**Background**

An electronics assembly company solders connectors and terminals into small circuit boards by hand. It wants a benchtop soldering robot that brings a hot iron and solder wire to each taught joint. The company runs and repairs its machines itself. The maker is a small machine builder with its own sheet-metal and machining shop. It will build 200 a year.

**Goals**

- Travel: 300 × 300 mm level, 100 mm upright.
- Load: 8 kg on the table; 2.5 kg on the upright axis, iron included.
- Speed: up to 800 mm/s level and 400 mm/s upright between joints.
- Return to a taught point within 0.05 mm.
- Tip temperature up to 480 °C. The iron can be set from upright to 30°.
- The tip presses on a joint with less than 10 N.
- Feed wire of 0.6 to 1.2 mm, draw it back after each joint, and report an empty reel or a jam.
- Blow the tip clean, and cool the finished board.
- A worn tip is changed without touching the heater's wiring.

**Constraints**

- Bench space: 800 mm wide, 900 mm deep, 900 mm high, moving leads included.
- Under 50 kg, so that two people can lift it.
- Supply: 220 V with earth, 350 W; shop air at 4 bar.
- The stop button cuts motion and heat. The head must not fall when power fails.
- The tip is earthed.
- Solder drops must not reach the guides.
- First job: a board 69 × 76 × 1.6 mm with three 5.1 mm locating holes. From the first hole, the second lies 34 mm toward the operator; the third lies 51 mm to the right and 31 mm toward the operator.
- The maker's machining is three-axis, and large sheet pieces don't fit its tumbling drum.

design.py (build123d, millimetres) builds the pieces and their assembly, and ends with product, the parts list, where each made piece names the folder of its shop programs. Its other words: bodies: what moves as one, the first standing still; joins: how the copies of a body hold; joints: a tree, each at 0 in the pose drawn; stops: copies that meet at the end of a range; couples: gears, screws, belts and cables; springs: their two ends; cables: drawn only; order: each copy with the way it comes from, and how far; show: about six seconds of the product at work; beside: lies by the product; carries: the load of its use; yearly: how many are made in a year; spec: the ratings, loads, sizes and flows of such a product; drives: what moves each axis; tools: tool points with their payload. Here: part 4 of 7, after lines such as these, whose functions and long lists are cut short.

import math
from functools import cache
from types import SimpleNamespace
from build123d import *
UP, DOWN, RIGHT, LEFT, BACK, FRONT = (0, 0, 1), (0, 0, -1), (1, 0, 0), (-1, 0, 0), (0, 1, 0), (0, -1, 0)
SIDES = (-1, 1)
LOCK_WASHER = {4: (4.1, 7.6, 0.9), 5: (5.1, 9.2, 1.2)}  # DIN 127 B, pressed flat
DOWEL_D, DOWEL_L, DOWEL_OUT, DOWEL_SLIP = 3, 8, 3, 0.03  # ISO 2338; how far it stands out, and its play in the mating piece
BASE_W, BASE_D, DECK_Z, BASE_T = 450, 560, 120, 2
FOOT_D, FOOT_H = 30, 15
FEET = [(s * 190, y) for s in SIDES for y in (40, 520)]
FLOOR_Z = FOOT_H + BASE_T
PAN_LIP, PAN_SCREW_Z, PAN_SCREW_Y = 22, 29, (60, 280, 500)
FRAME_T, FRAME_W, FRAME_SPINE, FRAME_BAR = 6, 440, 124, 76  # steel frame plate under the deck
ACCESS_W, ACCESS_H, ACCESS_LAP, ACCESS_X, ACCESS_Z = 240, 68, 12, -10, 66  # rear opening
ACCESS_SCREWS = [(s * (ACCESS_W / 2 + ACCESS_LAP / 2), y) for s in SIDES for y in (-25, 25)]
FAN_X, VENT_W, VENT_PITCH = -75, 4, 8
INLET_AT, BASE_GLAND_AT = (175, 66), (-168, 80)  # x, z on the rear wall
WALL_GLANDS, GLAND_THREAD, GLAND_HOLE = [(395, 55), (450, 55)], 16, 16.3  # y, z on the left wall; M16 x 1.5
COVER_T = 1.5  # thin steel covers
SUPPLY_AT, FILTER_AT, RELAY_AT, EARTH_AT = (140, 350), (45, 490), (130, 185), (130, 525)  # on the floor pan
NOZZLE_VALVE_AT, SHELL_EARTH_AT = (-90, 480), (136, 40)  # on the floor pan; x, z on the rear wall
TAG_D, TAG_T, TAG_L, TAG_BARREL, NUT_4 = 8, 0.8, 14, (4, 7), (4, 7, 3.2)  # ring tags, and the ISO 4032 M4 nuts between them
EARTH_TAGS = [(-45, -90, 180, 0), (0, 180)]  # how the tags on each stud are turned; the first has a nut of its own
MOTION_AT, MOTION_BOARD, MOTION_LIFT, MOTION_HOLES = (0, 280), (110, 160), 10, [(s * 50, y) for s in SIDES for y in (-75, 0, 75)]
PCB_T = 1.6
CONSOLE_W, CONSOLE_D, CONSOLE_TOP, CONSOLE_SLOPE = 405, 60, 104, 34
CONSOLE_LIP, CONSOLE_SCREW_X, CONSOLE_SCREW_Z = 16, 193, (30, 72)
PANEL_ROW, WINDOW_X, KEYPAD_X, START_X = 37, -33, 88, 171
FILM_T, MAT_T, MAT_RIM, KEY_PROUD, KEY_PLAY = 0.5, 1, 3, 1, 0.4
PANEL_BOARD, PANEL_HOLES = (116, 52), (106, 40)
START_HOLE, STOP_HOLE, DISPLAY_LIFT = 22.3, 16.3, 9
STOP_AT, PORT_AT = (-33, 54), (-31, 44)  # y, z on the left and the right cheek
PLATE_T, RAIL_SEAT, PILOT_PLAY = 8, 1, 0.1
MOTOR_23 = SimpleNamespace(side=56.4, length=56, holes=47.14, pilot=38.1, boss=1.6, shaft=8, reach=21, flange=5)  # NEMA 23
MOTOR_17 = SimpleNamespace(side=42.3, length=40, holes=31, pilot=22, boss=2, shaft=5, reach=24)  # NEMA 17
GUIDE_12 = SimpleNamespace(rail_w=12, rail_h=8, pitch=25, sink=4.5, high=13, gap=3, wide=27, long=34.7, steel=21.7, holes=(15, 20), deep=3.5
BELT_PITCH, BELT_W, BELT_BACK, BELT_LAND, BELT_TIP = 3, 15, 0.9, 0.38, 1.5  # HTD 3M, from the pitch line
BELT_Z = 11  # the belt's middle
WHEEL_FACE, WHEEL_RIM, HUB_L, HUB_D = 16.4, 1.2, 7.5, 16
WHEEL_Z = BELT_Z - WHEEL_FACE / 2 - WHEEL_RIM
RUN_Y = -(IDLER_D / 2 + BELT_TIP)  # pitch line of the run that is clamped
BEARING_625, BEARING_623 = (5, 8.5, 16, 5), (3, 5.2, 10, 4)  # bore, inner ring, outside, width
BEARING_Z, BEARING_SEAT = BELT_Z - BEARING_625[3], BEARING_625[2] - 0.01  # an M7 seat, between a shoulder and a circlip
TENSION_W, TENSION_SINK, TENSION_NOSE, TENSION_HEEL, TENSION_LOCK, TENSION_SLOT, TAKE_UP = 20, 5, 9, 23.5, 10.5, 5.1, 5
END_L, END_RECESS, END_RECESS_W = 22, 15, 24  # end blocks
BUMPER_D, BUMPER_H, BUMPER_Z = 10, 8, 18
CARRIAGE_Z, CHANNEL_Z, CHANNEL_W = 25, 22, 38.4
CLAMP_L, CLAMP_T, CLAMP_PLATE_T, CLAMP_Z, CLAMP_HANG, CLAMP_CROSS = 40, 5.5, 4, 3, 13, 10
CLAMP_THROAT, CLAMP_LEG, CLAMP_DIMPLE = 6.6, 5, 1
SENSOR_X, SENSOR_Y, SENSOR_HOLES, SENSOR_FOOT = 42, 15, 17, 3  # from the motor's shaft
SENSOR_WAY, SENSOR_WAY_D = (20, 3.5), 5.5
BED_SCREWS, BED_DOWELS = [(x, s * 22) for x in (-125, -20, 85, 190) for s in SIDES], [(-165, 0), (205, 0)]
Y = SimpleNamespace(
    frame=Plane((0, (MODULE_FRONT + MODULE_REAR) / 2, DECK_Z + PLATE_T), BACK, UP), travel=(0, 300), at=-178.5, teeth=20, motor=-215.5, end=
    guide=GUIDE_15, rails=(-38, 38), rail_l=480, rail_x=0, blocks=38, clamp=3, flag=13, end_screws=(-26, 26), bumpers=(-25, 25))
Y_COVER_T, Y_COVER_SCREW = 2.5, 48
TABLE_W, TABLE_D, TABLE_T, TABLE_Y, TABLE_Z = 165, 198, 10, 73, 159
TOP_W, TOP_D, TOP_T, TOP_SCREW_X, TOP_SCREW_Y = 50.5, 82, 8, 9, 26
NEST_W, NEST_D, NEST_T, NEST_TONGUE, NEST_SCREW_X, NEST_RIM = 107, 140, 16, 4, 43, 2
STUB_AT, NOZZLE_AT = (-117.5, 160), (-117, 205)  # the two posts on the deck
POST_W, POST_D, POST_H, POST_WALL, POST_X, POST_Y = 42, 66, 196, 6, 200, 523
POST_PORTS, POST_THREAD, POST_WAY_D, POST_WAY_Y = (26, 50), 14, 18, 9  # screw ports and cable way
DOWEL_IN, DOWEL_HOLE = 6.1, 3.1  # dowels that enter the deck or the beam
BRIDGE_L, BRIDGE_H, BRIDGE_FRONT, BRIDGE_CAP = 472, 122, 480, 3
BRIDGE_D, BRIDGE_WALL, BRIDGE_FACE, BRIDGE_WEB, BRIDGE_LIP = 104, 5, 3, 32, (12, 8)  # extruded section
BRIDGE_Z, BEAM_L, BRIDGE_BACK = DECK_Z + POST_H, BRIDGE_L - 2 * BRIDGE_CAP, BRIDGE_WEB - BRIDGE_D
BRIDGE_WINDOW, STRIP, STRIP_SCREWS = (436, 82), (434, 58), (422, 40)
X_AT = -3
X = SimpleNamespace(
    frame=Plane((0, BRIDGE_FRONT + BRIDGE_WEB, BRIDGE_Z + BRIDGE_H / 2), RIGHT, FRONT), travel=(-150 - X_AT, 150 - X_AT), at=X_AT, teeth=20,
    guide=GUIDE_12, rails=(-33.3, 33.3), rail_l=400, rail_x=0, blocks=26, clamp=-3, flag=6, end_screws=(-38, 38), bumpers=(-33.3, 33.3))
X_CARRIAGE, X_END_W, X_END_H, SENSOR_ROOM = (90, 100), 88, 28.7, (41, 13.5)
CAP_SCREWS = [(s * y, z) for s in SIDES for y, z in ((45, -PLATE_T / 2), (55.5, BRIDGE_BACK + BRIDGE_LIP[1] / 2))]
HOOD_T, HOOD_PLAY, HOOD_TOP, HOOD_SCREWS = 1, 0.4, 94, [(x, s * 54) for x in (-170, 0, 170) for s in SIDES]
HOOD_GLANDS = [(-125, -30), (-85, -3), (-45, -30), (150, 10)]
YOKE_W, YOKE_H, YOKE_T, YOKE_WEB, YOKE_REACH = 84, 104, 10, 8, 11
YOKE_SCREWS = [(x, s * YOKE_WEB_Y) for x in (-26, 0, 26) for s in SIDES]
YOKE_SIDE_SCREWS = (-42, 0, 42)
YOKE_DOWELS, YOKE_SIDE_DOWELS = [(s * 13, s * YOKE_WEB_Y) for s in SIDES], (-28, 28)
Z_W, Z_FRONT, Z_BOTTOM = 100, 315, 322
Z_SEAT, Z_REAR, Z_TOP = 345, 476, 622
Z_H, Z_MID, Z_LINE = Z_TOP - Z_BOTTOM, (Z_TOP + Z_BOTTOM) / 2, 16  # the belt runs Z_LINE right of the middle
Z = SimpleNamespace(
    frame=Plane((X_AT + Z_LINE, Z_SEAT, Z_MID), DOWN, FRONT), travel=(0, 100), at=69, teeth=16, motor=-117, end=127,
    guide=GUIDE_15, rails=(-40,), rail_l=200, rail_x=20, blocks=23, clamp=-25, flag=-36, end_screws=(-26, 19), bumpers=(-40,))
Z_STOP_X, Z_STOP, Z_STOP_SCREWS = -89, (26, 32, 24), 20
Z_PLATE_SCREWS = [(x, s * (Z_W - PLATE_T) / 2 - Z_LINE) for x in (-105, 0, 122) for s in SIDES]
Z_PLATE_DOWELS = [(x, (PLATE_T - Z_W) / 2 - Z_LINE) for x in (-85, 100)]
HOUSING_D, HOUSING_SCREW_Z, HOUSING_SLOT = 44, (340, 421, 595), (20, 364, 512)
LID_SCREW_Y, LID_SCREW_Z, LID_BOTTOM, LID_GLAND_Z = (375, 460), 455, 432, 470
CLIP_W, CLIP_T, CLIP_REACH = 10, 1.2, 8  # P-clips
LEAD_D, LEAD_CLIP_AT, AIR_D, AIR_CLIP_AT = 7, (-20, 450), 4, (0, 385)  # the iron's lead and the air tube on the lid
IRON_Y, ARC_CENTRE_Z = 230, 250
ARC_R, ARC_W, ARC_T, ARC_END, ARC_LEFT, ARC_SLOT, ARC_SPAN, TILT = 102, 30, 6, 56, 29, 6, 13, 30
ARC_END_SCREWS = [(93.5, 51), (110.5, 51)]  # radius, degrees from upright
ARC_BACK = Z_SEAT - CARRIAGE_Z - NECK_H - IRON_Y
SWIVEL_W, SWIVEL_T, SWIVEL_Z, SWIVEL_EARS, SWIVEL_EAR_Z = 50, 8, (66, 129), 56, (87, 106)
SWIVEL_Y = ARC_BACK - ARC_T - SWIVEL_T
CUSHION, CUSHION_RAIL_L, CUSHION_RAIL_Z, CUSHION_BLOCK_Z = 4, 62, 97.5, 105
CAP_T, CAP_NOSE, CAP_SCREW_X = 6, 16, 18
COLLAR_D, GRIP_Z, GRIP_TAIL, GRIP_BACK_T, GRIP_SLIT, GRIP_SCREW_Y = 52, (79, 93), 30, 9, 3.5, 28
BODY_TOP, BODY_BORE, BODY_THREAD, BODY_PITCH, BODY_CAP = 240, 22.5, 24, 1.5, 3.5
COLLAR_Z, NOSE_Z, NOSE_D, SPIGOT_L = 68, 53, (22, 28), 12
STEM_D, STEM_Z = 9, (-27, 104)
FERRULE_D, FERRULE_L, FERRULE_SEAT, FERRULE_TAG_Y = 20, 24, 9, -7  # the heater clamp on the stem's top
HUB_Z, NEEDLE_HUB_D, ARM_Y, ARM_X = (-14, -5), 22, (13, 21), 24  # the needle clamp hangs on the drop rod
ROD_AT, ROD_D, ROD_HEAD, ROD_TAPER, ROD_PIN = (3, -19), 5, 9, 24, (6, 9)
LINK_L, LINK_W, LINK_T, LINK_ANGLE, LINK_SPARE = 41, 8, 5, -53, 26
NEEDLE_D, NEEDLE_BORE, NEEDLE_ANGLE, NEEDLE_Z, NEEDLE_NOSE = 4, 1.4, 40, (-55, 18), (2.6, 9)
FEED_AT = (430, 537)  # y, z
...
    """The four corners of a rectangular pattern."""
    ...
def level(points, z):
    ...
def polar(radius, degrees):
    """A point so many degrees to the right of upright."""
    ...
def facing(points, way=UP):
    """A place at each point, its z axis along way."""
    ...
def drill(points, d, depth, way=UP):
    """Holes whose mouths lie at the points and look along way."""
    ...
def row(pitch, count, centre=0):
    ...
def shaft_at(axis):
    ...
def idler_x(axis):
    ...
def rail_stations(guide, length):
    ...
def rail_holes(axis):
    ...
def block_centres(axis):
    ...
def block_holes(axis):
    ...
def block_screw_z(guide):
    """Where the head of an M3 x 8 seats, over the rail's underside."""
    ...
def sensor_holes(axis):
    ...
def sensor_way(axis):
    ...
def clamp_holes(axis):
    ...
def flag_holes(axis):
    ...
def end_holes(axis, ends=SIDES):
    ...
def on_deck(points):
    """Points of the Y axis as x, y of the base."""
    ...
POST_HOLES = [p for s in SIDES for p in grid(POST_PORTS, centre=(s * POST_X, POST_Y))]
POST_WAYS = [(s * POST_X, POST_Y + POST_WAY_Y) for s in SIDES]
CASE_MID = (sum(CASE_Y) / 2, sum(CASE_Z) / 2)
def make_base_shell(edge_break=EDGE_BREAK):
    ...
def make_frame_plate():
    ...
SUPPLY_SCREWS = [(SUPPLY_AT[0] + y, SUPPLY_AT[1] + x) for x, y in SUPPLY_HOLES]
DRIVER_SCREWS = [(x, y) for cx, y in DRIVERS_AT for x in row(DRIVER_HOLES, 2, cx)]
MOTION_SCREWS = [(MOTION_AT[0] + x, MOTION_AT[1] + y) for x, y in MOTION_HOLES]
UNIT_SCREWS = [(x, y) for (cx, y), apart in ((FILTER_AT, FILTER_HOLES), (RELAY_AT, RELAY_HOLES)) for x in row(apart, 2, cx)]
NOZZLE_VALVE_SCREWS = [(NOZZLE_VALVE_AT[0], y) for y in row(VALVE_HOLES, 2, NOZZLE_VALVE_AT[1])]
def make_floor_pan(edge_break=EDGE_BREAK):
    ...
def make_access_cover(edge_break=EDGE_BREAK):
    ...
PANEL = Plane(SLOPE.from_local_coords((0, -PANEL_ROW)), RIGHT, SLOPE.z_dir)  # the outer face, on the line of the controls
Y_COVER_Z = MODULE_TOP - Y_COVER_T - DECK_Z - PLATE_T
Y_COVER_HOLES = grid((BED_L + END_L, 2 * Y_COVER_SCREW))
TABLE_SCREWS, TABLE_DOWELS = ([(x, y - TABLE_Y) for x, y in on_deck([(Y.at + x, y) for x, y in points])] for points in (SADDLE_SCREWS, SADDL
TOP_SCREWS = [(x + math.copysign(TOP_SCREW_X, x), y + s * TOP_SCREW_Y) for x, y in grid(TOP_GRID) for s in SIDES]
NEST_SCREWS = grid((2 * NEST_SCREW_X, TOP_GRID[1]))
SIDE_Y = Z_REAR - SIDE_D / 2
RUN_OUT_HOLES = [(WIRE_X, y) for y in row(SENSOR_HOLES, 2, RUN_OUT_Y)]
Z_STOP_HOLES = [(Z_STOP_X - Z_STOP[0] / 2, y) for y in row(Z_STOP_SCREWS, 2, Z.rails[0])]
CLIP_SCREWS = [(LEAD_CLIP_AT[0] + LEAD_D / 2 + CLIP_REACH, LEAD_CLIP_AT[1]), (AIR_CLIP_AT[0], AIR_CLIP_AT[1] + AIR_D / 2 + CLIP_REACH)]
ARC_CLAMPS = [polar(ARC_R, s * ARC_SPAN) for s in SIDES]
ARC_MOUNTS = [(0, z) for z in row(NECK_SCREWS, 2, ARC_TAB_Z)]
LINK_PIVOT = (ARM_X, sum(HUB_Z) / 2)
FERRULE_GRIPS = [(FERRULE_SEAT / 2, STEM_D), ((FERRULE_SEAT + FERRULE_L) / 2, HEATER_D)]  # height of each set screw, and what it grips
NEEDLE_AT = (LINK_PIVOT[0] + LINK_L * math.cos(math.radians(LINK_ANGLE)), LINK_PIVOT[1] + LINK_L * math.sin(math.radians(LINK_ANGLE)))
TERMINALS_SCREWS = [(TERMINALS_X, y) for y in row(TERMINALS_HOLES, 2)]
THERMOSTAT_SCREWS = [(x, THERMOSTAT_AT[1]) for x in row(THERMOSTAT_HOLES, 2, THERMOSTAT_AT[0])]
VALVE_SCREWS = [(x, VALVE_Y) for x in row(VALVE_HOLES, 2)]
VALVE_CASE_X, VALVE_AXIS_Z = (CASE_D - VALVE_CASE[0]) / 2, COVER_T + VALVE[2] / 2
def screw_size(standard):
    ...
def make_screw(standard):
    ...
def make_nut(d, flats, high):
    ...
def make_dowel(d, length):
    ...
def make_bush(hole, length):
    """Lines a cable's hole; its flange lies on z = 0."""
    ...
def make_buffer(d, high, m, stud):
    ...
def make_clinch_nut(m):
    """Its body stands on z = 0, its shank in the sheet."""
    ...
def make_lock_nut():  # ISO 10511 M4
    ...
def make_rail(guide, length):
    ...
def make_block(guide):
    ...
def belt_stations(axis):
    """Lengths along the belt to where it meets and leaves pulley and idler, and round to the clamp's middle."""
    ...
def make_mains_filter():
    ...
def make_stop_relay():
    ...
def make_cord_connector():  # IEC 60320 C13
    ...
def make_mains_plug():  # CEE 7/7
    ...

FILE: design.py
def make_stop_head():
    with BuildPart() as head:
        with Locations((0, 0, STOP_RISE - STOP_HEAD_H / 2)):
            Cylinder(STOP_HEAD / 2, STOP_HEAD_H)
        fillet(head.edges().group_by(Axis.Z)[-1], 2)
        drill([(*polar(STOP_HEAD / 2 + 0.3, 360 * k / STOP_FLUTES), STOP_RISE) for k in range(STOP_FLUTES)], 1.5, STOP_HEAD_H)
        with Locations((0, 0, STOP_COLLAR_H - 0.8)):
            Cylinder(0.41 * STOP_D, STOP_RISE - STOP_COLLAR_H - 2, align=(Align.CENTER, Align.CENTER, Align.MIN))
        if STOP_KEY_D:
            with Locations((0, 0, STOP_RISE - 1)):
                Cylinder(STOP_KEY_D / 2, 5, align=(Align.CENTER, Align.CENTER, Align.MIN))
            with Locations((0, 0, STOP_RISE + 4)):
                Box(2, 0.55 * STOP_KEY_D, 6, mode=Mode.SUBTRACT)  # keyway
        else:
            with BuildSketch(Plane.XY.offset(STOP_RISE)):  # arrows that show the way to turn
                for a in (0, 120, 240):
                    SlotArc(CenterArc((0, 0), 0.19 * STOP_HEAD, a, 60), 0.035 * STOP_HEAD)
                    with Locations(Location((0.19 * STOP_HEAD * math.cos(math.radians(a)), 0.19 * STOP_HEAD * math.sin(math.radians(a)), 0), (0, 0, a + 30))):
                        RegularPolygon(0.07 * STOP_HEAD, 3)
            extrude(amount=-0.7, mode=Mode.SUBTRACT)
    return head.part


def make_stop_nut():
    with BuildPart() as nut:
        with Locations((0, 0, -STOP_PANEL - STOP_NUT_H / 2)):
            Cylinder(STOP_NUT / 2, STOP_NUT_H)
            with PolarLocations(STOP_NUT / 2, 12):
                Cylinder(0.05 * STOP_NUT, STOP_NUT_H, mode=Mode.SUBTRACT)
            Cylinder(STOP_D / 2, STOP_NUT_H, mode=Mode.SUBTRACT)
    return nut.part


def make_stop_contacts():
    top = -STOP_MAX_PANEL - STOP_NUT_H - 2
    with BuildPart() as contacts:
        with Locations((0, 0, top - 3)):
            Box(STOP_COLLAR, STOP_COLLAR, 6)  # coupling on the body's end
        fillet(contacts.edges().filter_by(Axis.Z), 2)
        with Locations((0, 0, (top - 6 - STOP_DEEP) / 2)):
            with GridLocations(STOP_BLOCK_W, 0, STOP_BLOCKS, 1):
                Box(STOP_BLOCK_W - 0.3, STOP_BLOCK_L, STOP_DEEP + top - 6)
        if STOP_SCREW:
            with GridLocations(STOP_BLOCK_W, STOP_BLOCK_L, STOP_BLOCKS, 2):
                with Locations((0, 0, 8 - STOP_DEEP)):
                    Box(4.5, 12, 4.5, mode=Mode.SUBTRACT)  # the wire goes in at the block's end
            with GridLocations(STOP_BLOCK_W, STOP_BLOCK_L - 10, STOP_BLOCKS, 2):
                with Locations((0, 0, -STOP_DEEP)):
                    Cylinder(STOP_SCREW / 2 + 0.5, 6, mode=Mode.SUBTRACT)
                with Locations((0, 0, 2.2 - STOP_DEEP)):
                    Cylinder(STOP_SCREW / 2, 2.4)  # terminal screw, sunk
                with Locations((0, 0, 1 - STOP_DEEP)):
                    Box(STOP_SCREW, 1, 1.6, mode=Mode.SUBTRACT)
        else:
            with Locations((0, 0, -STOP_DEEP - STOP_TERM_L / 2)):
                with GridLocations(STOP_BLOCK_W, STOP_BLOCK_L - 1.6 * STOP_TERM_W, STOP_BLOCKS, 2):
                    Box(STOP_TERM_W, STOP_TERM_T, STOP_TERM_L)
    return contacts.part


def make_start_body():
    with BuildPart() as body:
        with Locations((0, 0, START_HEAD_H / 2)):
            Cylinder(START_HEAD / 2, START_HEAD_H)
        chamfer(body.edges().sort_by(Axis.Z)[-1], 0.8)
        with Locations((0, 0, -START_THREAD_L / 2)):
            Cylinder(START_BARREL / 2, START_THREAD_L)
        with Locations((0, 0, -START_DEPTH / 2)):
            Cylinder(START_BARREL / 2 - 1, START_DEPTH)  # plastic switch block
        with Locations(*[(x, y, -START_DEPTH - START_TAB_L / 2) for x, y in START_TABS]):
            Box(0.5, 2.2 if START_BARREL < 14 else 2.8, START_TAB_L)
        with Locations(*[Location((x, y, -START_DEPTH - START_TAB_L + 2), (0, 90, 0)) for x, y in START_TABS]):
            Cylinder(0.6, 1, mode=Mode.SUBTRACT)
        for ring in START_RING:  # light ring round the button
            with Locations((0, 0, START_HEAD_H)):
                Cylinder(ring / 2, 0.5, mode=Mode.SUBTRACT)
        with Locations((0, 0, START_HEAD_H - 2.6 - START_TRAVEL)):
            Cylinder(START_BUTTON / 2 + 0.1, 9, align=(Align.CENTER, Align.CENTER, Align.MIN), mode=Mode.SUBTRACT)
    return body.part


def make_start_button():
    with BuildPart() as button:
        with Locations((0, 0, START_HEAD_H - 2.5)):
            Cylinder(START_BUTTON / 2, 2.5 + START_RAISE, align=(Align.CENTER, Align.CENTER, Align.MIN))
        fillet(button.edges().sort_by(Axis.Z)[-1], 0.25)
    return button.part


def make_start_nut():
    with BuildPart() as nut:
        with BuildSketch(Plane.XY.offset(-START_PANEL)):
            RegularPolygon(START_NUT / 2, 6, major_radius=False)
            Circle(START_BARREL / 2 + 0.04, mode=Mode.SUBTRACT)
        extrude(amount=-3)
    return nut.part


def make_lcd_board():
    with BuildPart() as board:
        with Locations((0, 0, -LCD_PCB / 2)):
            Box(LCD_W, LCD_H, LCD_PCB)
        with GridLocations(LCD_HX, LCD_HY, 2, 2):
            Hole(LCD_HOLE / 2)
        with Locations(*[(LCD_PIN_X + 2.54 * i, LCD_PIN_Y, 0) for i in range(LCD_PINS)]):
            Hole(0.5)
    return board.part


def make_lcd_bezel():
    with BuildPart() as bezel:
        with Locations((0, 0, LCD_FRONT / 2)):
            Box(LCD_BEZEL_W, LCD_BEZEL_H, LCD_FRONT)
        with Locations((0, 0, LCD_FRONT / 2 - 0.25)):
            Box(LCD_BEZEL_W - 1, LCD_BEZEL_H - 1, LCD_FRONT - 0.5, mode=Mode.SUBTRACT)
        with Locations((0, 0, LCD_FRONT)):
            Box(LCD_VIEW_W, LCD_VIEW_H, 2, mode=Mode.SUBTRACT)
    return bezel.part


def make_lcd_screen():
    with BuildPart() as screen:
        with Locations((0, 0, LCD_FRONT / 2 - 0.25)):
            Box(LCD_BEZEL_W - 1, LCD_BEZEL_H - 1, LCD_FRONT - 0.5)  # the glass and the light guide behind it
        with Locations((0, 0, LCD_FRONT - 0.5)):
            with GridLocations(LCD_STEP_X, LCD_STEP_Y, LCD_COLS, LCD_LINES):
                Box(LCD_CELL_W, LCD_CELL_H, 0.5)
    return screen.part


def make_lcd_chips():
    with BuildPart() as chips:
        with Locations((-LCD_W / 5, -2, -(LCD_PCB + LCD_BACK) / 2), (LCD_W / 5, -2, -(LCD_PCB + LCD_BACK) / 2)):
            Cylinder(8, LCD_BACK - LCD_PCB)  # bare chips under drops of epoxy
        fillet(chips.edges().group_by(Axis.Z)[0], 1.5)
    return chips.part


def make_inlet_inlet():
    floor = INLET_T - 16.5  # the pins stand on it
    with BuildPart() as inlet:
        with BuildSketch():
            RectangleRounded(INLET_CORE, INLET_H, 2)
            for x in INLET_SCREWS:
                with Locations((x, 0)):
                    Circle(INLET_W / 2 - abs(x))
            make_hull()
        extrude(amount=INLET_T)
        with BuildSketch():
            RectangleRounded(INLET_CUT_W - 0.4, INLET_CUT_H - 0.4, INLET_CUT_R + 0.3)
        extrude(amount=-INLET_BEHIND)
        with BuildSketch(Plane.XY.offset(INLET_T)):
            with Locations((0, INLET_INLET_Y)):
                Polygon((-12.3, -8.3), (12.3, -8.3), (12.3, 3.3), (7.3, 8.3), (-7.3, 8.3), (-12.3, 3.3), align=None)
        extrude(amount=-16.5, mode=Mode.SUBTRACT)
        with Locations((-7, INLET_INLET_Y - 2, floor - 0.5), (7, INLET_INLET_Y - 2, floor - 0.5), (0, INLET_INLET_Y + 2, floor - 0.5)):
            Box(2, 4, 15.5, align=(Align.CENTER, Align.CENTER, Align.MIN))
        with Locations((-7, INLET_INLET_Y - 2, -INLET_BEHIND), (7, INLET_INLET_Y - 2, -INLET_BEHIND), (0, INLET_INLET_Y + 2, -INLET_BEHIND), *[(x, INLET_SWITCH_Y + y, -INLET_BEHIND) for x in (-4, 4) for y in (-3.5, 3.5)]):
            Box(0.8, INLET_TAB, 2 * INLET_TAB_L)
        with Locations((0, INLET_SWITCH_Y, INLET_T)):
            Box(19.2, 13, 18, mode=Mode.SUBTRACT)  # the rocker's well
        for x in INLET_SCREWS:
            with Locations((x, 0, INLET_T)):
                CounterSinkHole(INLET_SCREW / 2, 3.2)
        for side in INLET_CLIPS:  # snaps that spring out behind the panel
            with BuildSketch(Plane.XZ):
                Polygon((side * (INLET_CUT_W / 2 - 0.5), -INLET_PANEL - 0.1), (side * (INLET_CUT_W / 2 + 1), -INLET_PANEL - 0.1), (side * (INLET_CUT_W / 2 - 0.5), -INLET_PANEL - 7), align=None)
            extrude(amount=4, both=True)
        for y in INLET_FUSE_Y:
            with BuildSketch(Plane.XY.offset(INLET_T)):
                with Locations((0, y)):
                    Rectangle(24, 8)
                    Rectangle(23, 7, mode=Mode.SUBTRACT)
                with Locations((0, y - 3)):
                    Rectangle(7, 2)  # notch to pull the drawer out
            extrude(amount=-1.5, mode=Mode.SUBTRACT)
    return inlet.part


def make_inlet_rocker():
    with BuildPart() as rocker:
        with BuildSketch(Plane.XZ):
            Polygon((-8.8, 3.2), (0, 1.8), (8.8, 3.2), (8.2, -3), (-8.2, -3), align=None)
        extrude(amount=6.3, both=True)
    return rocker.part.moved(Location((0, INLET_SWITCH_Y, INLET_T - 1), (0, -INLET_TILT, 0)))

def make_fan_frame():
    with BuildPart() as frame:
        with BuildSketch(Plane.XY, Plane.XY.offset(FAN_T - FAN_FL)):
            RectangleRounded(FAN_S, FAN_S, (FAN_S - FAN_P) * 0.42)
        extrude(amount=FAN_FL)
        with Locations((0, 0, FAN_T / 2)):
            Cylinder(FAN_S / 2 - 0.2, FAN_T)
            Cylinder(FAN_BORE / 2, FAN_T, mode=Mode.SUBTRACT)
        with Locations((0, 0, FAN_ARM / 2)):
            Cylinder(FAN_HUB / 2, FAN_ARM)  # motor's base, with the circuit board inside
        reach = (FAN_BORE + 1 - FAN_HUB) / 2 + 1
        for k in range(FAN_ARMS):
            with Locations(Location((0, 0, 0), (0, 0, 360 / FAN_ARMS * k - 90)) * Location((FAN_HUB / 2 - 1 + reach / 2, 0, FAN_ARM / 2))):
                Box(reach, 2 * FAN_WIRE + 1.4, FAN_ARM)
        with Locations(*[(x, y, FAN_T / 2) for x in (-FAN_P / 2, FAN_P / 2) for y in (-FAN_P / 2, FAN_P / 2)]):
            Cylinder(FAN_HOLE / 2, FAN_T, mode=Mode.SUBTRACT)
        with Locations((0, -FAN_HUB / 2 + 1 - FAN_S / 2, FAN_WIRE / 2)):
            Box(2 * FAN_WIRE + 0.1, FAN_S, FAN_WIRE + 0.1, mode=Mode.SUBTRACT)  # the leads' channel, out through the flange
    return frame.part


def make_fan_rotor():
    low, high = FAN_ARM + 0.4, FAN_T - 0.5
    tall, tip = high - low - 0.8, FAN_BORE / 2 - 0.012 * FAN_S - 0.1
    with BuildPart() as blade:
        for r, lean in ((FAN_HUB / 2 - 0.6, 48), (tip + 2, 28)):
            c, s = math.cos(math.radians(lean)), math.sin(math.radians(lean))
            half = tall / s / 2 * 0.94
            with BuildSketch(Plane((r, 0, (low + high) / 2), (0, c, s), (1, 0, 0))):
                with BuildLine():
                    ThreePointArc((-half, 0), (0, half * 0.14 + 0.5 + FAN_S / 150), (half, 0))
                    ThreePointArc((half, 0), (0, half * 0.14), (-half, 0))
                make_face()
        loft()
        with Locations((0, 0, (low + high) / 2)):
            Cylinder(tip, high - low, mode=Mode.INTERSECT)
    with BuildPart() as rotor:
        with Locations((0, 0, (low + high) / 2)):
            Cylinder(FAN_HUB / 2, high - low)
        fillet(rotor.edges().group_by(Axis.Z)[-1], FAN_HUB * 0.04)
        for k in range(FAN_BLADES):
            add(blade.part.rotate(Axis.Z, 360 / FAN_BLADES * k))
    return rotor.part


def make_fan_leads():
    start, end = -FAN_HUB / 2 + 0.9, -FAN_S / 2 - 12
    with BuildPart() as leads:
        with Locations(*[Location((x, (start + end) / 2, FAN_WIRE / 2), (90, 0, 0)) for x in (-FAN_WIRE / 2, FAN_WIRE / 2)]):
            Cylinder(FAN_WIRE / 2 - 0.02, start - end)
    return leads.part


def make_supply_supply():
    edge = SUPPLY_L / 2 - SUPPLY_STEP  # the cover ends here, the terminals begin
    side = -SUPPLY_W / 2 + 3 + SUPPLY_ENDS * SUPPLY_PITCH / 2  # middle of the terminals
    low = Align.CENTER, Align.CENTER, Align.MIN
    with BuildPart() as supply:
        with Locations((-SUPPLY_STEP / 2, 0, 0)):
            Box(SUPPLY_L - SUPPLY_STEP, SUPPLY_W, SUPPLY_H, align=low)
        Box(SUPPLY_L, SUPPLY_W, 1.5, align=low)
        with Locations((edge + SUPPLY_STEP / 2 - 1, side, 0)):
            Box(SUPPLY_STEP - 2, SUPPLY_ENDS * SUPPLY_PITCH + 1.5, SUPPLY_H - 13, align=low)
        with Locations(*[(edge + SUPPLY_STEP / 2 - 1, side + (k - SUPPLY_ENDS / 2) * SUPPLY_PITCH, 0) for k in range(SUPPLY_ENDS + 1)]):
            Box(SUPPLY_STEP - 2, 1.5, SUPPLY_H - 5, align=low)
        with Locations(*[(edge + SUPPLY_STEP / 2, side + (k + 0.5 - SUPPLY_ENDS / 2) * SUPPLY_PITCH, SUPPLY_H - 13) for k in range(SUPPLY_ENDS)]):
            Cylinder(SUPPLY_PITCH * 0.35, 2.5, align=low)  # terminal screws
        with Locations(*[(edge + SUPPLY_STEP / 2, side + (k + 0.5 - SUPPLY_ENDS / 2) * SUPPLY_PITCH, SUPPLY_H - 10.5) for k in range(SUPPLY_ENDS)]):
            Box(SUPPLY_PITCH * 0.6, 1, 1.6, mode=Mode.SUBTRACT)
        with Locations(Location((edge, SUPPLY_W / 2 - 5, SUPPLY_H / 2), (0, 90, 0))):
            Cylinder(2.5, 4, align=low)  # trims the output voltage
        with Locations((SUPPLY_VENT_X, 0, SUPPLY_H)):
            with GridLocations(8, 8, *SUPPLY_VENTS):
                Cylinder(2.5, 2, mode=Mode.SUBTRACT)
        for fan in SUPPLY_FAN:
            with BuildSketch(Plane.XY.offset(SUPPLY_H)):
                with Locations((-SUPPLY_L / 2 + fan / 2 + 8, 0)):
                    for r in (1, 0.78, 0.56):
                        Circle(r * fan / 2)
                        Circle(r * fan / 2 - 4, mode=Mode.SUBTRACT)
                    Rectangle(fan, 3, mode=Mode.SUBTRACT)
                    Rectangle(3, fan, mode=Mode.SUBTRACT)
            extrude(amount=-1, mode=Mode.SUBTRACT)
        with Locations(*[(x, y, 0) for x, y in SUPPLY_HOLES]):
            Cylinder(SUPPLY_THREAD / 2, SUPPLY_SCREW_IN, align=low, mode=Mode.SUBTRACT)
    return supply.part


def make_supply_terminal_cover():
    edge = SUPPLY_L / 2 - SUPPLY_STEP
    with BuildPart() as cover:
        with Locations((edge + 0.3, -SUPPLY_W / 2 + 3 + SUPPLY_ENDS * SUPPLY_PITCH / 2, SUPPLY_H - 0.5)):
            Box(SUPPLY_STEP - 0.3, SUPPLY_ENDS * SUPPLY_PITCH + 1.5, 1.2, align=(Align.MIN, Align.CENTER, Align.MAX))
        with Locations((SUPPLY_L / 2, -SUPPLY_W / 2 + 3 + SUPPLY_ENDS * SUPPLY_PITCH / 2, SUPPLY_H - 0.5)):
            Box(1.2, SUPPLY_ENDS * SUPPLY_PITCH + 1.5, 7, align=(Align.MAX, Align.CENTER, Align.MAX))
    return cover.part


# ================================================================ Places
def frame(origin, x=RIGHT, z=UP):
    return Plane(origin, x, z).location


def at(place, points, way=UP):
    return [place * spot for spot in facing(points, way)]


AXES = (Y, X, Z)
for axis in AXES:
    axis.place = axis.frame.location
    axis.carriage = axis.place * Pos(axis.at, 0, 0)
    axis.flange = axis.place * Pos(*shaft_at(axis), -PLATE_T)
    axis.shaft = axis.flange * Rot(0, 0, (belt_stations(axis)[0] % BELT_PITCH) / BELT_PITCH * 360 / axis.teeth)  # its grooves meet the belt's teeth
    axis.pulley = axis.shaft * Pos(0, 0, PLATE_T + WHEEL_Z)
    axis.idler = axis.place * Pos(idler_x(axis), 0, 0)
    axis.jaw = axis.carriage * frame((axis.clamp, RUN_Y + BELT_LAND, BELT_Z), RIGHT, FRONT)
    axis.ends = [axis.place * frame((s * axis.end, 0, 0), (s, 0, 0)) for s in SIDES]

BENCH = Location()
FLOOR = Pos(0, 0, FLOOR_Z)
ACCESS = frame((ACCESS_X, BASE_D, ACCESS_Z), RIGHT, BACK)
FAN = frame((ACCESS_X + FAN_X, BASE_D, ACCESS_Z), UP, FRONT)
INLET = frame((INLET_AT[0], BASE_D, INLET_AT[1]), LEFT, BACK)
MAINS_PLUG = frame((466, 455, 18), RIGHT, FRONT)
SUPPLY = frame((*SUPPLY_AT, FLOOR_Z), BACK)
EARTHS = [FLOOR * Pos(*EARTH_AT), frame((SHELL_EARTH_AT[0], BASE_D - BASE_T, SHELL_EARTH_AT[1]), RIGHT, FRONT)]
TAG_Z = LOCK_WASHER[4][2] + NUT_4[2]
EARTH_WASHERS = [earth * Pos(0, 0, z) for earth in EARTHS for z in (0, TAG_Z + TAG_T)]
TAGS = [[earth * Pos(0, 0, (2 if k else 1) * TAG_Z + k * TAG_T) * Rot(0, 0, turn) for k, turn in enumerate(turns)] for earth, turns in zip(EARTHS, EARTH_TAGS)]
KEYS, DISPLAY, START = (PANEL.location * Pos(x, 0, 0) for x in (KEYPAD_X, WINDOW_X, START_X))
PANEL_BOARD_Z = -COVER_T - MAT_T - MAT_RIM - PCB_T
LCD = DISPLAY * Pos(0, 0, -COVER_T - DISPLAY_LIFT)
STOP = frame((-CONSOLE_W / 2, *STOP_AT), FRONT, LEFT)
TABLE = Pos(0, TABLE_Y, TABLE_Z)
NEST = TABLE * Pos(0, 0, TABLE_T + TOP_T)
HOOD = X.place * Pos(0, 0, BRIDGE_BACK)
YOKE = X.carriage * Pos(0, 0, CARRIAGE_Z + YOKE_REACH)
Z_UNIT = Pos(X_AT, 0, 0)
CLIPS = [Z_UNIT * frame((*p, Z_TOP + COVER_T), x) for p, x in ((LEAD_CLIP_AT, RIGHT), (AIR_CLIP_AT, BACK))]
Z_SIDES = [frame((X_AT + s * (Z_W - PLATE_T) / 2, SIDE_Y, Z_MID), BACK, RIGHT) for s in SIDES]
FEEDER = frame((X_AT + Z_W / 2, *FEED_AT), BACK, RIGHT)
FEED_FLANGE = FEEDER * frame((0, 0, -PLATE_T), FRONT)
JAM_SENSOR = FEEDER * frame((GUIDE_SPINE, 0, sum(DISC_Z) / 2), BACK, LEFT)
SPOOL = FEEDER * Pos(*SPOOL_AT, SPOOL_BRACKET_T)
SPOOL_COLLAR_Z = SPINDLE_FLANGE[1] + SPOOL_W + 0.3
HEAD = Pos(X_AT, IRON_Y, ARC_CENTRE_Z)
FERRULE = HEAD * Pos(0, 0, STEM_Z[1] - FERRULE_SEAT)
IRON_TAG = FERRULE * Pos(0, FERRULE_TAG_Y, FERRULE_L)
IRON_SOCKET = HEAD * Pos(0, 0, BODY_TOP - BODY_CAP)
ARC = HEAD * frame((0, ARC_BACK, 0), RIGHT, FRONT)
SWIVEL = ARC * Pos(0, 0, ARC_T)
CUSHION_RAIL = HEAD * frame((0, SWIVEL_Y, CUSHION_RAIL_Z), UP, FRONT)
LINK = HEAD * frame((LINK_PIVOT[0], ARM_Y[0], LINK_PIVOT[1]), RIGHT, FRONT) * Rot(0, 0, LINK_ANGLE)
HOLDER = HEAD * frame((NEEDLE_AT[0], 0, NEEDLE_AT[1]), RIGHT, FRONT) * Rot(0, 0, NEEDLE_ANGLE)
NEEDLE = HOLDER * Rot(0, 90, 0)
BOX = frame((-BRIDGE_L / 2, *JUNCTION_AT), FRONT, LEFT)
CASE = frame((-BASE_W / 2, *CASE_MID), FRONT, LEFT)
LOW_CASE = CASE * Pos(VALVE_CASE_X, -(CASE_H + VALVE_CASE[1]) / 2, CASE_W - VALVE_CASE[2])
VALVES = [LOW_CASE * Pos(0, VALVE_Y, COVER_T), FLOOR * frame(NOZZLE_VALVE_AT, BACK)]  # for the blow pipe and for the nozzle post
VALVE_PORTS = [[valve * frame((0, s * VALVE[1] / 2, VALVE[2] / 2), RIGHT, (0, s, 0)) for s in (1, -1)] for valve in VALVES]  # inlet, outlet
AIR_SET = Pos(*AIR_SET_AT)
AIR_WALL_X = -BASE_W / 2 - CASE_W - AIR_BRACKET_T - AIR_SET_AT[0]
DIAL = AIR_SET * frame((0, -14 - GAUGE_T, GAUGE_Z), RIGHT, FRONT)
PENDANT = frame(PENDANT_AT, RIGHT, FRONT)
PENDANT_BOARD_Z = -PENDANT_WALL - MAT_T - MAT_RIM - PCB_T
PORTS = [frame((CONSOLE_W / 2, *PORT_AT), UP, RIGHT), PENDANT * frame((0, -PENDANT_H / 2, PENDANT_PORT_Z), RIGHT, FRONT)]
GLANDS = [  # place, and the wall that its lock nut lies behind
    *[(p, BASE_T) for p in at(BENCH, [(-BASE_W / 2, *p) for p in WALL_GLANDS], LEFT) + at(BENCH, [(BASE_GLAND_AT[0], BASE_D, BASE_GLAND_AT[1])], BACK)],
    *[(p, HOOD_T) for p in at(HOOD, level(HOOD_GLANDS, -HOOD_T), DOWN)],
    *[(p, COVER_T) for p in at(Z_UNIT, [(0, Z_REAR + COVER_T, LID_GLAND_Z)], BACK) + at(CASE, [(-CASE_D / 2, *CASE_GLAND)], LEFT)],
]
BUMPERS = [p for end, axis in [(e, Y) for e in Y.ends] + [(Z.ends[1], Z)] for p in at(end, [(0, y, BUMPER_Z) for y in axis.bumpers], LEFT)]
BUMPERS += at(Z.place, [(Z_STOP_X, Z.rails[0], BUMPER_Z)], RIGHT)
X_BUMPERS = [p for end in X.ends for p in at(end, [(0, y, BUMPER_Z) for y in X.bumpers], LEFT)]
SENSORS = [a.place * Pos(a.motor + SENSOR_X, SENSOR_Y, 0) for a in AXES] + [FEEDER * frame((WIRE_X, RUN_OUT_Y, 0), BACK), JAM_SENSOR]
UNDER_FRAME = DECK_Z - BASE_T - FRAME_T
LEAD_BUSHES = at(FEEDER, level(WIRE_SENSOR_WAYS, 0)) + [a.place * Pos(*sensor_way(a)) for a in AXES] + facing(level(on_deck([sensor_way(Y)]), UNDER_FRAME), DOWN)
BUSHES = {  # name: hole, length, places, and the wall that grips each
    "Deck bush": (POST_WAY_D, FRAME_T + BASE_T, facing(level(POST_WAYS, UNDER_FRAME), DOWN), 2 * ["Frame plate"]),
    "Bridge bush": (POST_WAY_D, BRIDGE_WALL, facing(level(POST_WAYS, BRIDGE_Z + BRIDGE_WALL)), 2 * ["Bridge beam"]),
    "Case bush": (CASE_WAY_D, COVER_T + STRAP_T + POST_WALL, facing([(-BASE_W / 2 - COVER_T, *CASE_WAY)], LEFT), ["Left post"]),
    "Junction bush": (JUNCTION_WAY_D, SHELL_T + BRIDGE_CAP, at(BOX, [(*JUNCTION_WAY, SHELL_T)]), ["Bridge left cap"]),
    "Lead bush": (SENSOR_WAY_D, PLATE_T, LEAD_BUSHES, ["Z right side", "Z right side", "Y bed", "Bridge beam", "Z plate", "Frame plate"]),
    "Air inlet bush": (AIR_WAY_D, AIR_BRACKET_T + COVER_T, at(AIR_SET, [(AIR_WALL_X, 0, AIR_PORT_Z)], LEFT), ["Air bracket"]),
    "Air outlet bush": (AIR_WAY_D, 2 * COVER_T, at(LOW_CASE, [(0, VALVE_OUT_Y, 0)], DOWN), ["Valve case"]),
    "Valve case bush": (POST_WAY_D, 2 * COVER_T, at(LOW_CASE, [(0, VALVE_CASE[1] / 2 + COVER_T, VALVE_CASE[2] / 2)], BACK), ["Side case"]),
}
MOTOR_WASHERS = [p for a in AXES for p in at(a.flange, grid((MOTOR_23.holes,) * 2, -MOTOR_23.flange), DOWN)]
DOWELS = {  # name: body, the piece that they are pressed into, and the mouths of their seats
    "Bed dowel": ("frame", "Y bed", at(Y.place, level(BED_DOWELS, DOWEL_IN + DOWEL_OUT - DOWEL_L - PLATE_T), DOWN)),
    "Table dowel": ("table", "Saddle", at(TABLE, level(TABLE_DOWELS, 0))),
    "Yoke dowel": ("carriage", "Yoke", at(YOKE, level(YOKE_DOWELS, -YOKE_REACH), DOWN)
                   + [p for s in SIDES for p in at(YOKE, [(s * YOKE_W / 2, y, YOKE_T / 2) for y in YOKE_SIDE_DOWELS], (s, 0, 0))]),
    "Z plate dowel": ("carriage", "Z left side", at(Z.place, level(Z_PLATE_DOWELS, -PLATE_T))),
}


def axis_screws(name, axis, fixed, moving):
    """The screws that every belt axis has."""
    guide = axis.guide
    return {
        f"{name} rail screw": ("ISO4762 M3x10", fixed, at(axis.place, level(rail_holes(axis), guide.rail_h - guide.sink - RAIL_SEAT))),
        f"{name} motor screw": ("ISO4762 M5x12", fixed, at(axis.flange, grid((MOTOR_23.holes,) * 2, -MOTOR_23.flange - LOCK_WASHER[5][2]), DOWN)),
        f"{name} pulley screw": ("ISO4026 M4x4", f"{name} rotor", at(axis.pulley, [(0, MOTOR_23.shaft / 2 + 3.5, -HUB_L / 2)], BACK)),
        f"{name} idler screw": ("ISO4762 M5x20", fixed, at(axis.idler, [(0, 0, BEARING_Z + 2 * BEARING_625[3])])),
        f"{name} jack screw": ("ISO4762 M4x20", fixed, at(axis.ends[1], [(END_L, 0, BELT_Z)], RIGHT)),
        f"{name} lock screw": ("ISO4762 M4x8", fixed, at(axis.idler, [(TENSION_LOCK, 0, -PLATE_T)], DOWN)),
        f"{name} sensor screw": ("ISO7380 M3x8", fixed, at(axis.place, level(sensor_holes(axis), SENSOR_FOOT))),
        f"{name} block screw": ("ISO4762 M3x8", moving, at(axis.carriage, level(block_holes(axis), block_screw_z(guide) - RAIL_SEAT))),
        f"{name} belt block screw": ("ISO10642 M3x10", moving, at(axis.carriage, level(clamp_holes(axis), CARRIAGE_Z))),
        f"{name} belt clamp screw": ("ISO4026 M4x8", moving, at(axis.jaw, [(s * CLAMP_CROSS, 0, CLAMP_DIMPLE - CLAMP_PLATE_T - 8) for s in SIDES], DOWN)),
        f"{name} flag screw": ("ISO10642 M3x5", moving, at(axis.carriage, level(flag_holes(axis), CARRIAGE_Z))),
    }


def lid_screws(place, deep, wide):
    return [p for s in SIDES for p in at(place, [(s * deep / 2, y, wide - CASE_LIP + 5) for y in CASE_LID_SCREWS], (s, 0, 0))]


# Set screws, shoulder screws, spring anchors and all screws of the guides, idlers and moving bodies go in with medium thread locker
SCREWS = {  # name: standard, body, places
    **axis_screws("Y", Y, "frame", "table"),
    **axis_screws("X", X, "frame", "carriage"),
    **axis_screws("Z", Z, "carriage", "slide"),
    "Bed screw": ("ISO4762 M5x12", "frame", at(Y.place, level(BED_SCREWS, -5.2))),
    "Y end screw": ("ISO4762 M5x16", "frame", at(BENCH, level(on_deck(end_holes(Y)), UNDER_FRAME), DOWN)),
    "Y cover screw": ("ISO10642 M3x10", "frame", at(Y.place, level(Y_COVER_HOLES, Y_COVER_Z + Y_COVER_T))),
    "Table screw": ("ISO4762 M4x12", "table", at(TABLE, level(TABLE_SCREWS, TABLE_T - 4.5))),
    "Table plate screw": ("ISO4762 M5x12", "table", at(NEST, level(TOP_SCREWS, -5.5))),
    "Nest screw": ("ISO4762 M4x16", "table", at(NEST, level(NEST_SCREWS, NEST_T - 7))),
    "Gauge post screw": ("ISO4762 M5x12", "frame", at(BENCH, [(*STUB_AT, DECK_Z - BASE_T)], DOWN)),
    "Post foot screw": ("ISO4762 M5x20", "frame", at(BENCH, level(POST_HOLES, UNDER_FRAME), DOWN)),
    "Post head screw": ("ISO4762 M5x16", "frame", at(BENCH, level(POST_HOLES, BRIDGE_Z + BRIDGE_WALL))),
    "X end screw": ("ISO4762 M5x16", "frame", at(X.place, level(end_holes(X), -PLATE_T), DOWN)),
    "Strip screw": ("ISO7045 M4x8", "frame", at(X.place, grid(STRIP_SCREWS, X_END_H + COVER_T))),
    "Bridge cap screw": ("ISO10642 M3x10", "frame", [p for s in SIDES for p in at(X.place, [(s * BRIDGE_L / 2, *p) for p in CAP_SCREWS], (s, 0, 0))]),
    "Hood screw": ("ISO7380 M3x8", "frame", at(HOOD, level(HOOD_SCREWS, -HOOD_T), DOWN)),
    "Yoke screw": ("ISO4762 M4x25", "carriage", at(YOKE, level(YOKE_SCREWS, YOKE_T - 4.5))),
    "Z side screw": ("ISO4762 M4x12", "carriage", [p for s in SIDES for p in at(YOKE, [(s * (Z_W / 2 - 4.5), y, YOKE_T / 2) for y in YOKE_SIDE_SCREWS], (s, 0, 0))]),
    "Z plate screw": ("ISO7380 M4x16", "carriage", at(Z.place, level(Z_PLATE_SCREWS, 0))),
    "Z end screw": ("ISO4762 M5x16", "carriage", at(Z.place, level(end_holes(Z, [1]), -PLATE_T), DOWN)),
    "Z stop screw": ("ISO4762 M4x25", "carriage", at(Z.place, level(Z_STOP_HOLES, Z_STOP[2] - 6))),
    "Housing screw": ("ISO4762 M4x8", "carriage", [p for s in SIDES for p in at(Z_UNIT, [(s * (Z_W / 2 + COVER_T), Z_SEAT + PLATE_T / 2, z) for z in HOUSING_SCREW_Z], (s, 0, 0))]),
    "Z lid screw": ("ISO7380 M3x8", "carriage", at(Z_UNIT, [(x, y, Z_TOP + COVER_T) for x in row(Z_W - PLATE_T, 2) for y in LID_SCREW_Y])
                    + at(Z_UNIT, [(x, Z_REAR + COVER_T, LID_SCREW_Z) for x in row(Z_W - PLATE_T, 2)], BACK)),
    "Clip screw": ("ISO7045 M4x6", "carriage", at(Z_UNIT, level(CLIP_SCREWS, Z_TOP + COVER_T + 2 * CLIP_T))),
    "Arc screw": ("ISO10642 M5x16", "slide", at(ARC, level(ARC_MOUNTS, ARC_T))),
    "Arc end screw": ("ISO7380 M4x6", "slide", at(ARC, [(*polar(*p), ARC_T) for p in ARC_END_SCREWS])),
    "Tilt screw": ("ISO4762 M4x20", "swivel", at(SWIVEL, level(ARC_CLAMPS, SWIVEL_T))),
    "Cushion rail screw": ("ISO4762 M3x10", "swivel", at(CUSHION_RAIL, [(x, 0, GUIDE_12.rail_h - GUIDE_12.sink) for x in rail_stations(GUIDE_12, CUSHION_RAIL_L)])),
    "Spring cap screw": ("ISO10642 M3x12", "swivel", at(HEAD, [(s * CAP_SCREW_X, SWIVEL_Y + SWIVEL_T / 2, SWIVEL_Z[1] + CAP_T) for s in SIDES])),
    "Cushion block screw": ("ISO4762 M3x12", "iron", at(CUSHION_RAIL, grid(GUIDE_12.holes, GUIDE_12.high + GRIP_BACK_T, (CUSHION_BLOCK_Z - CUSHION_RAIL_Z, 0)))),
    "Iron clamp screw": ("ISO4762 M4x25", "iron", at(HEAD, [(GRIP_TAIL / 2, GRIP_SCREW_Y, sum(GRIP_Z) / 2)], RIGHT)),
    "Stem screw": ("ISO4026 M4x12", "iron", at(HEAD, [(-STEM_D / 2 - 12, 0, (COLLAR_Z + GRIP_Z[0]) / 2)], LEFT)),
    "Heater clamp screw": ("ISO4026 M3x5", "iron", at(FERRULE, [(d / 2 + 5, 0, z) for z, d in FERRULE_GRIPS], RIGHT)),
    "Iron earth screw": ("ISO7045 M3x6", "iron", at(IRON_TAG, [(0, 0, TAG_T)])),
    "Drop rod screw": ("ISO4026 M3x3", "iron", at(HEAD, [Vector(*ROD_AT, (COLLAR_Z + GRIP_Z[0]) / 2) + Vector(ROD_AT).normalized() * (ROD_PIN[0] / 2 + 3)], (*ROD_AT, 0))),
    "Needle clamp screw": ("ISO4026 M3x5", "iron", at(HEAD, [(ROD_AT[0], ROD_AT[1] - ROD_D / 2 - 5, LINK_PIVOT[1])], FRONT)),
    "Link screw": ("ISO4762 M3x12", "iron", at(LINK, [(0, 0, LINK_T)])),
    "Link spare screw": ("ISO4762 M3x5", "iron", at(LINK, [(LINK_SPARE, 0, LINK_T)])),
    "Holder screw": ("ISO4762 M3x10", "iron", at(LINK, [(LINK_L, 0, 0)], DOWN)),
    "Needle screw": ("ISO4762 M3x8", "iron", at(HOLDER, [(0, 0, NEEDLE_D / 2 + 8)])),
    "Feed motor screw": ("ISO4762 M3x8", "carriage", at(FEEDER, grid((MOTOR_17.holes,) * 2, -3.5))),
    "Roller screw": ("ISO4026 M3x5", "feed rotor", at(FEEDER, [(0, MOTOR_17.shaft / 2 + 4.5, ROLLER_SCREW_Z)], BACK)),
    "Pinch screw": ("ISO7380 M3x10", "lever", at(FEEDER, [(PINCH_X, 0, LEVER_BOSS + BEARING_623[3])])),
    "Pinch setting screw": ("ISO4026 M5x8", "carriage", at(FEEDER, [(PINCH_SEAT_X + PINCH_SPRING.fitted + 8, LEVER_SPRING_Y, LEVER_T / 2)], RIGHT)),
    "Wire guide screw": ("ISO4762 M4x20", "carriage", at(FEEDER, level(GUIDE_SCREWS, GUIDE_H))),
    "Inlet tube screw": ("ISO4026 M3x5", "carriage", at(FEEDER, [(WIRE_X - GUIDE_TUBE_D / 2 - 5, GUIDE_TUBE_SCREWS[0], WIRE_Z)], LEFT)),
    "Outlet tube screw": ("ISO4026 M3x5", "carriage", at(FEEDER, [(WIRE_X - GUIDE_TUBE_D / 2 - 5, GUIDE_TUBE_SCREWS[1], WIRE_Z)], LEFT)),
    "Wire sensor screw": ("ISO7380 M3x8", "carriage", at(FEEDER, level(RUN_OUT_HOLES, SENSOR_FOOT))),
    "Jam sensor screw": ("ISO7380 M3x8", "carriage", at(JAM_SENSOR, [(x, 0, SENSOR_FOOT) for x in row(SENSOR_HOLES, 2)])),
    "Spool bracket screw": ("ISO7380 M4x10", "carriage", at(FEEDER, level(SPOOL_SCREWS, SPOOL_BRACKET_T))),
    "Spindle screw": ("ISO4762 M5x12", "carriage", at(FEEDER, [(*SPOOL_AT, 0)], DOWN)),
    "Spool collar screw": ("ISO4026 M4x6", "carriage", at(SPOOL, [(0, (SPINDLE_D - 0.1) / 2 + 6, SPOOL_COLLAR_Z + SPOOL_COLLAR[1] / 2)], BACK)),
    "Junction box screw": ("ISO7045 M3x6", "frame", at(BOX, level(JUNCTION_MOUNTS, SHELL_T))),
    "Terminal strip screw": ("TAPPING 2.9x9.5", "frame", at(BOX, level(TERMINALS_SCREWS, SHELL_T + TERMINALS_LIFT + 3))),
    "Junction lid screw": ("TAPPING 2.9x9.5", "frame", at(BOX, grid(JUNCTION_BOSSES, JUNCTION_DEEP[0] + SHELL_T))),
    "Side case screw": ("ISO4762 M4x12", "frame", at(BENCH, [(-BASE_W / 2 - COVER_T, *p) for p in CASE_SCREWS], LEFT)),
    "Thermostat screw": ("ISO7045 M3x6", "frame", at(CASE, level(THERMOSTAT_SCREWS, THERMOSTAT_Z + 2))),
    "Valve case screw": ("ISO7380 M3x6", "frame", at(LOW_CASE, [(x, VALVE_CASE[1] / 2 - COVER_T, VALVE_CASE[2] / 2) for x in VALVE_CASE_SCREWS], FRONT)),
    "Valve screw": ("ISO4762 M3x25", "frame", at(LOW_CASE, level(VALVE_SCREWS, COVER_T + VALVE[2]))),
    "Nozzle valve screw": ("ISO4762 M3x25", "frame", at(FLOOR, level(NOZZLE_VALVE_SCREWS, VALVE[2]))),
    "Side lid screw": ("ISO7380 M3x5", "frame", lid_screws(CASE, CASE_D, CASE_W)),
    "Valve lid screw": ("ISO7380 M3x5", "frame", lid_screws(LOW_CASE, *VALVE_CASE[::2])),
    "Air bracket screw": ("ISO7380 M3x6", "frame", at(AIR_SET, [(AIR_WALL_X, *p) for p in AIR_BRACKET_SCREWS], LEFT)),
    "Cradle screw": ("ISO10642 M3x6", "frame", at(BENCH, [(x, CASE_Y[0] - CRADLE_T, STRAP_Z) for x in CRADLE_SCREW_X], FRONT)),

    "Pendant screw": ("TAPPING 2.2x9.5", "frame", at(PENDANT, level(PENDANT_BOSSES, PENDANT_BOARD_Z - PENDANT_GRIP) + level(PENDANT_TAIL_SCREWS, -PENDANT_FRONT - PENDANT_GRIP), DOWN)),
    "Display screw": ("ISO7045 M2x6", "frame", at(LCD, grid((LCD_HX, LCD_HY), -LCD_PCB), DOWN)),
    "Panel board screw": ("ISO7045 M3x5", "frame", at(KEYS, grid(PANEL_HOLES, PANEL_BOARD_Z), DOWN)),
    "Console screw": ("ISO4762 M3x6", "frame", at(BENCH, [(s * CONSOLE_SCREW_X, BASE_T, z) for s in SIDES for z in CONSOLE_SCREW_Z], BACK)),
    "Supply screw": ("ISO7380 M4x5", "frame", at(BENCH, level(SUPPLY_SCREWS, FOOT_H), DOWN)),
    "Driver screw": ("ISO7045 M3x8", "frame", at(FLOOR, level(DRIVER_SCREWS, 4))),
    "Filter screw": ("ISO7045 M3x5", "frame", at(FLOOR, level(UNIT_SCREWS[:2], 1))),
    "Relay screw": ("ISO7045 M3x6", "frame", at(FLOOR, level(UNIT_SCREWS[2:], 2))),
    "Motion board screw": ("ISO7045 M3x6", "frame", at(FLOOR, level(MOTION_SCREWS, MOTION_LIFT + PCB_T))),
    "Earth stud": ("ISO7380 M4x20", "frame", [p for earth in EARTHS for p in at(earth, [(0, 0, -BASE_T)], DOWN)]),
    "Floor pan screw": ("ISO7380 M4x8", "frame", [p for s in SIDES for p in at(BENCH, [(s * BASE_W / 2, y, PAN_SCREW_Z) for y in PAN_SCREW_Y], (s, 0, 0))]),
    "Fan screw": ("ISO7045 M4x12", "frame", at(FAN, grid((FAN_P, FAN_P), -COVER_T), DOWN)),
    "Access cover screw": ("ISO7380 M3x6", "frame", at(ACCESS, level(ACCESS_SCREWS, COVER_T))),
    "Inlet screw": ("ISO10642 M3x8", "frame", at(INLET, [(x, 0, INLET_T + 0.16) for x in INLET_SCREWS])),
}
CLINCHED = {  # screws that hold in thin sheet: the sheet, and how far down the screw its far face lies
    "Access cover": ("Base shell", COVER_T + BASE_T), "Inlet": ("Base shell", INLET_T + 0.16 + BASE_T), "Console": ("Console", BASE_T + COVER_T),
    "Floor pan": ("Floor pan", 2 * BASE_T), "Driver": ("Floor pan", 4 + BASE_T), "Filter": ("Floor pan", 1 + BASE_T), "Relay": ("Floor pan", 2 + BASE_T),
    "Nozzle valve": ("Floor pan", VALVE[2] + BASE_T), "Clip": ("Z lid", 2 * CLIP_T + COVER_T), "Cradle": ("Side case", CRADLE_T + COVER_T),
    "Valve case": ("Side case", 2 * COVER_T), "Side lid": ("Side lid", 2 * COVER_T), "Air bracket": ("Side lid", AIR_BRACKET_T + COVER_T),
    "Valve": ("Valve case", VALVE[2] + COVER_T), "Valve lid": ("Valve lid", 2 * COVER_T),
}
CLINCH_NUTS = {  # name: thread, sheet, places
    f"{name} nut": (int(screw_size(SCREWS[f"{name} screw"][0])[0]), sheet, [p * frame((0, 0, -grip), RIGHT, DOWN) for p in SCREWS[f"{name} screw"][2]])
    for name, (sheet, grip) in CLINCHED.items()}


def screws(name):
    standard, _, places = SCREWS[name]
    return copies(make_screw(standard), places)


def clinch_nuts(name):
    m, _, places = CLINCH_NUTS[name]
    return copies(make_clinch_nut(m), places)


def dowels(name):
    return copies(make_dowel(DOWEL_D, DOWEL_L), [mouth * Pos(0, 0, DOWEL_OUT - DOWEL_L) for mouth in DOWELS[name][2]])


def bushes(name):
    hole, length, places, _ = BUSHES[name]
    return copies(make_bush(hole, length), places)


def copies(piece, places):
    return [place * piece for place in places]


def rails(axis):
    return copies(make_rail(axis.guide, axis.rail_l), [axis.place * Pos(axis.rail_x, y, -RAIL_SEAT) for y in axis.rails])


def blocks(axis):
    return copies(make_block(axis.guide), [axis.carriage * Pos(x, y, -RAIL_SEAT) for x, y in block_centres(axis)])


if __name__ == "__main__":
    idler_bearings = [a.idler * Pos(0, 0, BEARING_Z + k * BEARING_625[3]) for a in AXES for k in (0, 1)]
    assembly = Compound(children=[
        BENCH * make_base_shell(),  # Base shell-1
        Pos(0, 0, UNDER_FRAME) * make_frame_plate(),  # Frame plate-1
        Pos(0, 0, FOOT_H) * make_floor_pan(),  # Floor pan-1
        *copies(make_buffer(FOOT_D, FOOT_H, 8, 20), at(BENCH, level(FEET, FOOT_H), DOWN)),  # Foot
        *copies(make_nut(8, 13, 6.8), at(FLOOR, level(FEET, 0))),  # Foot nut
        ACCESS * make_access_cover(),  # Access cover-1
        FAN * make_fan_frame(),  # Fan frame-1
        FAN * make_fan_rotor(),  # Fan rotor-1
        FAN * make_fan_leads(),  # Fan leads-1
        *copies(make_lock_nut(), at(FAN, grid((FAN_P, FAN_P), FAN_FL))),  # Fan nut
        INLET * make_inlet_inlet(),  # Mains inlet-1
        INLET * make_inlet_rocker(),  # Mains rocker-1
        INLET * make_cord_connector(),  # Cord connector-1
        MAINS_PLUG * make_mains_plug(),  # Mains plug-1
        SUPPLY * make_supply_supply(),  # Power supply-1
        SUPPLY * make_supply_terminal_cover(),  # Terminal cover-1
        FLOOR * Pos(*FILTER_AT) * make_mains_filter(),  # Mains filter-1
        FLOOR * Pos(*RELAY_AT) * make_stop_relay(),  # Stop relay-1
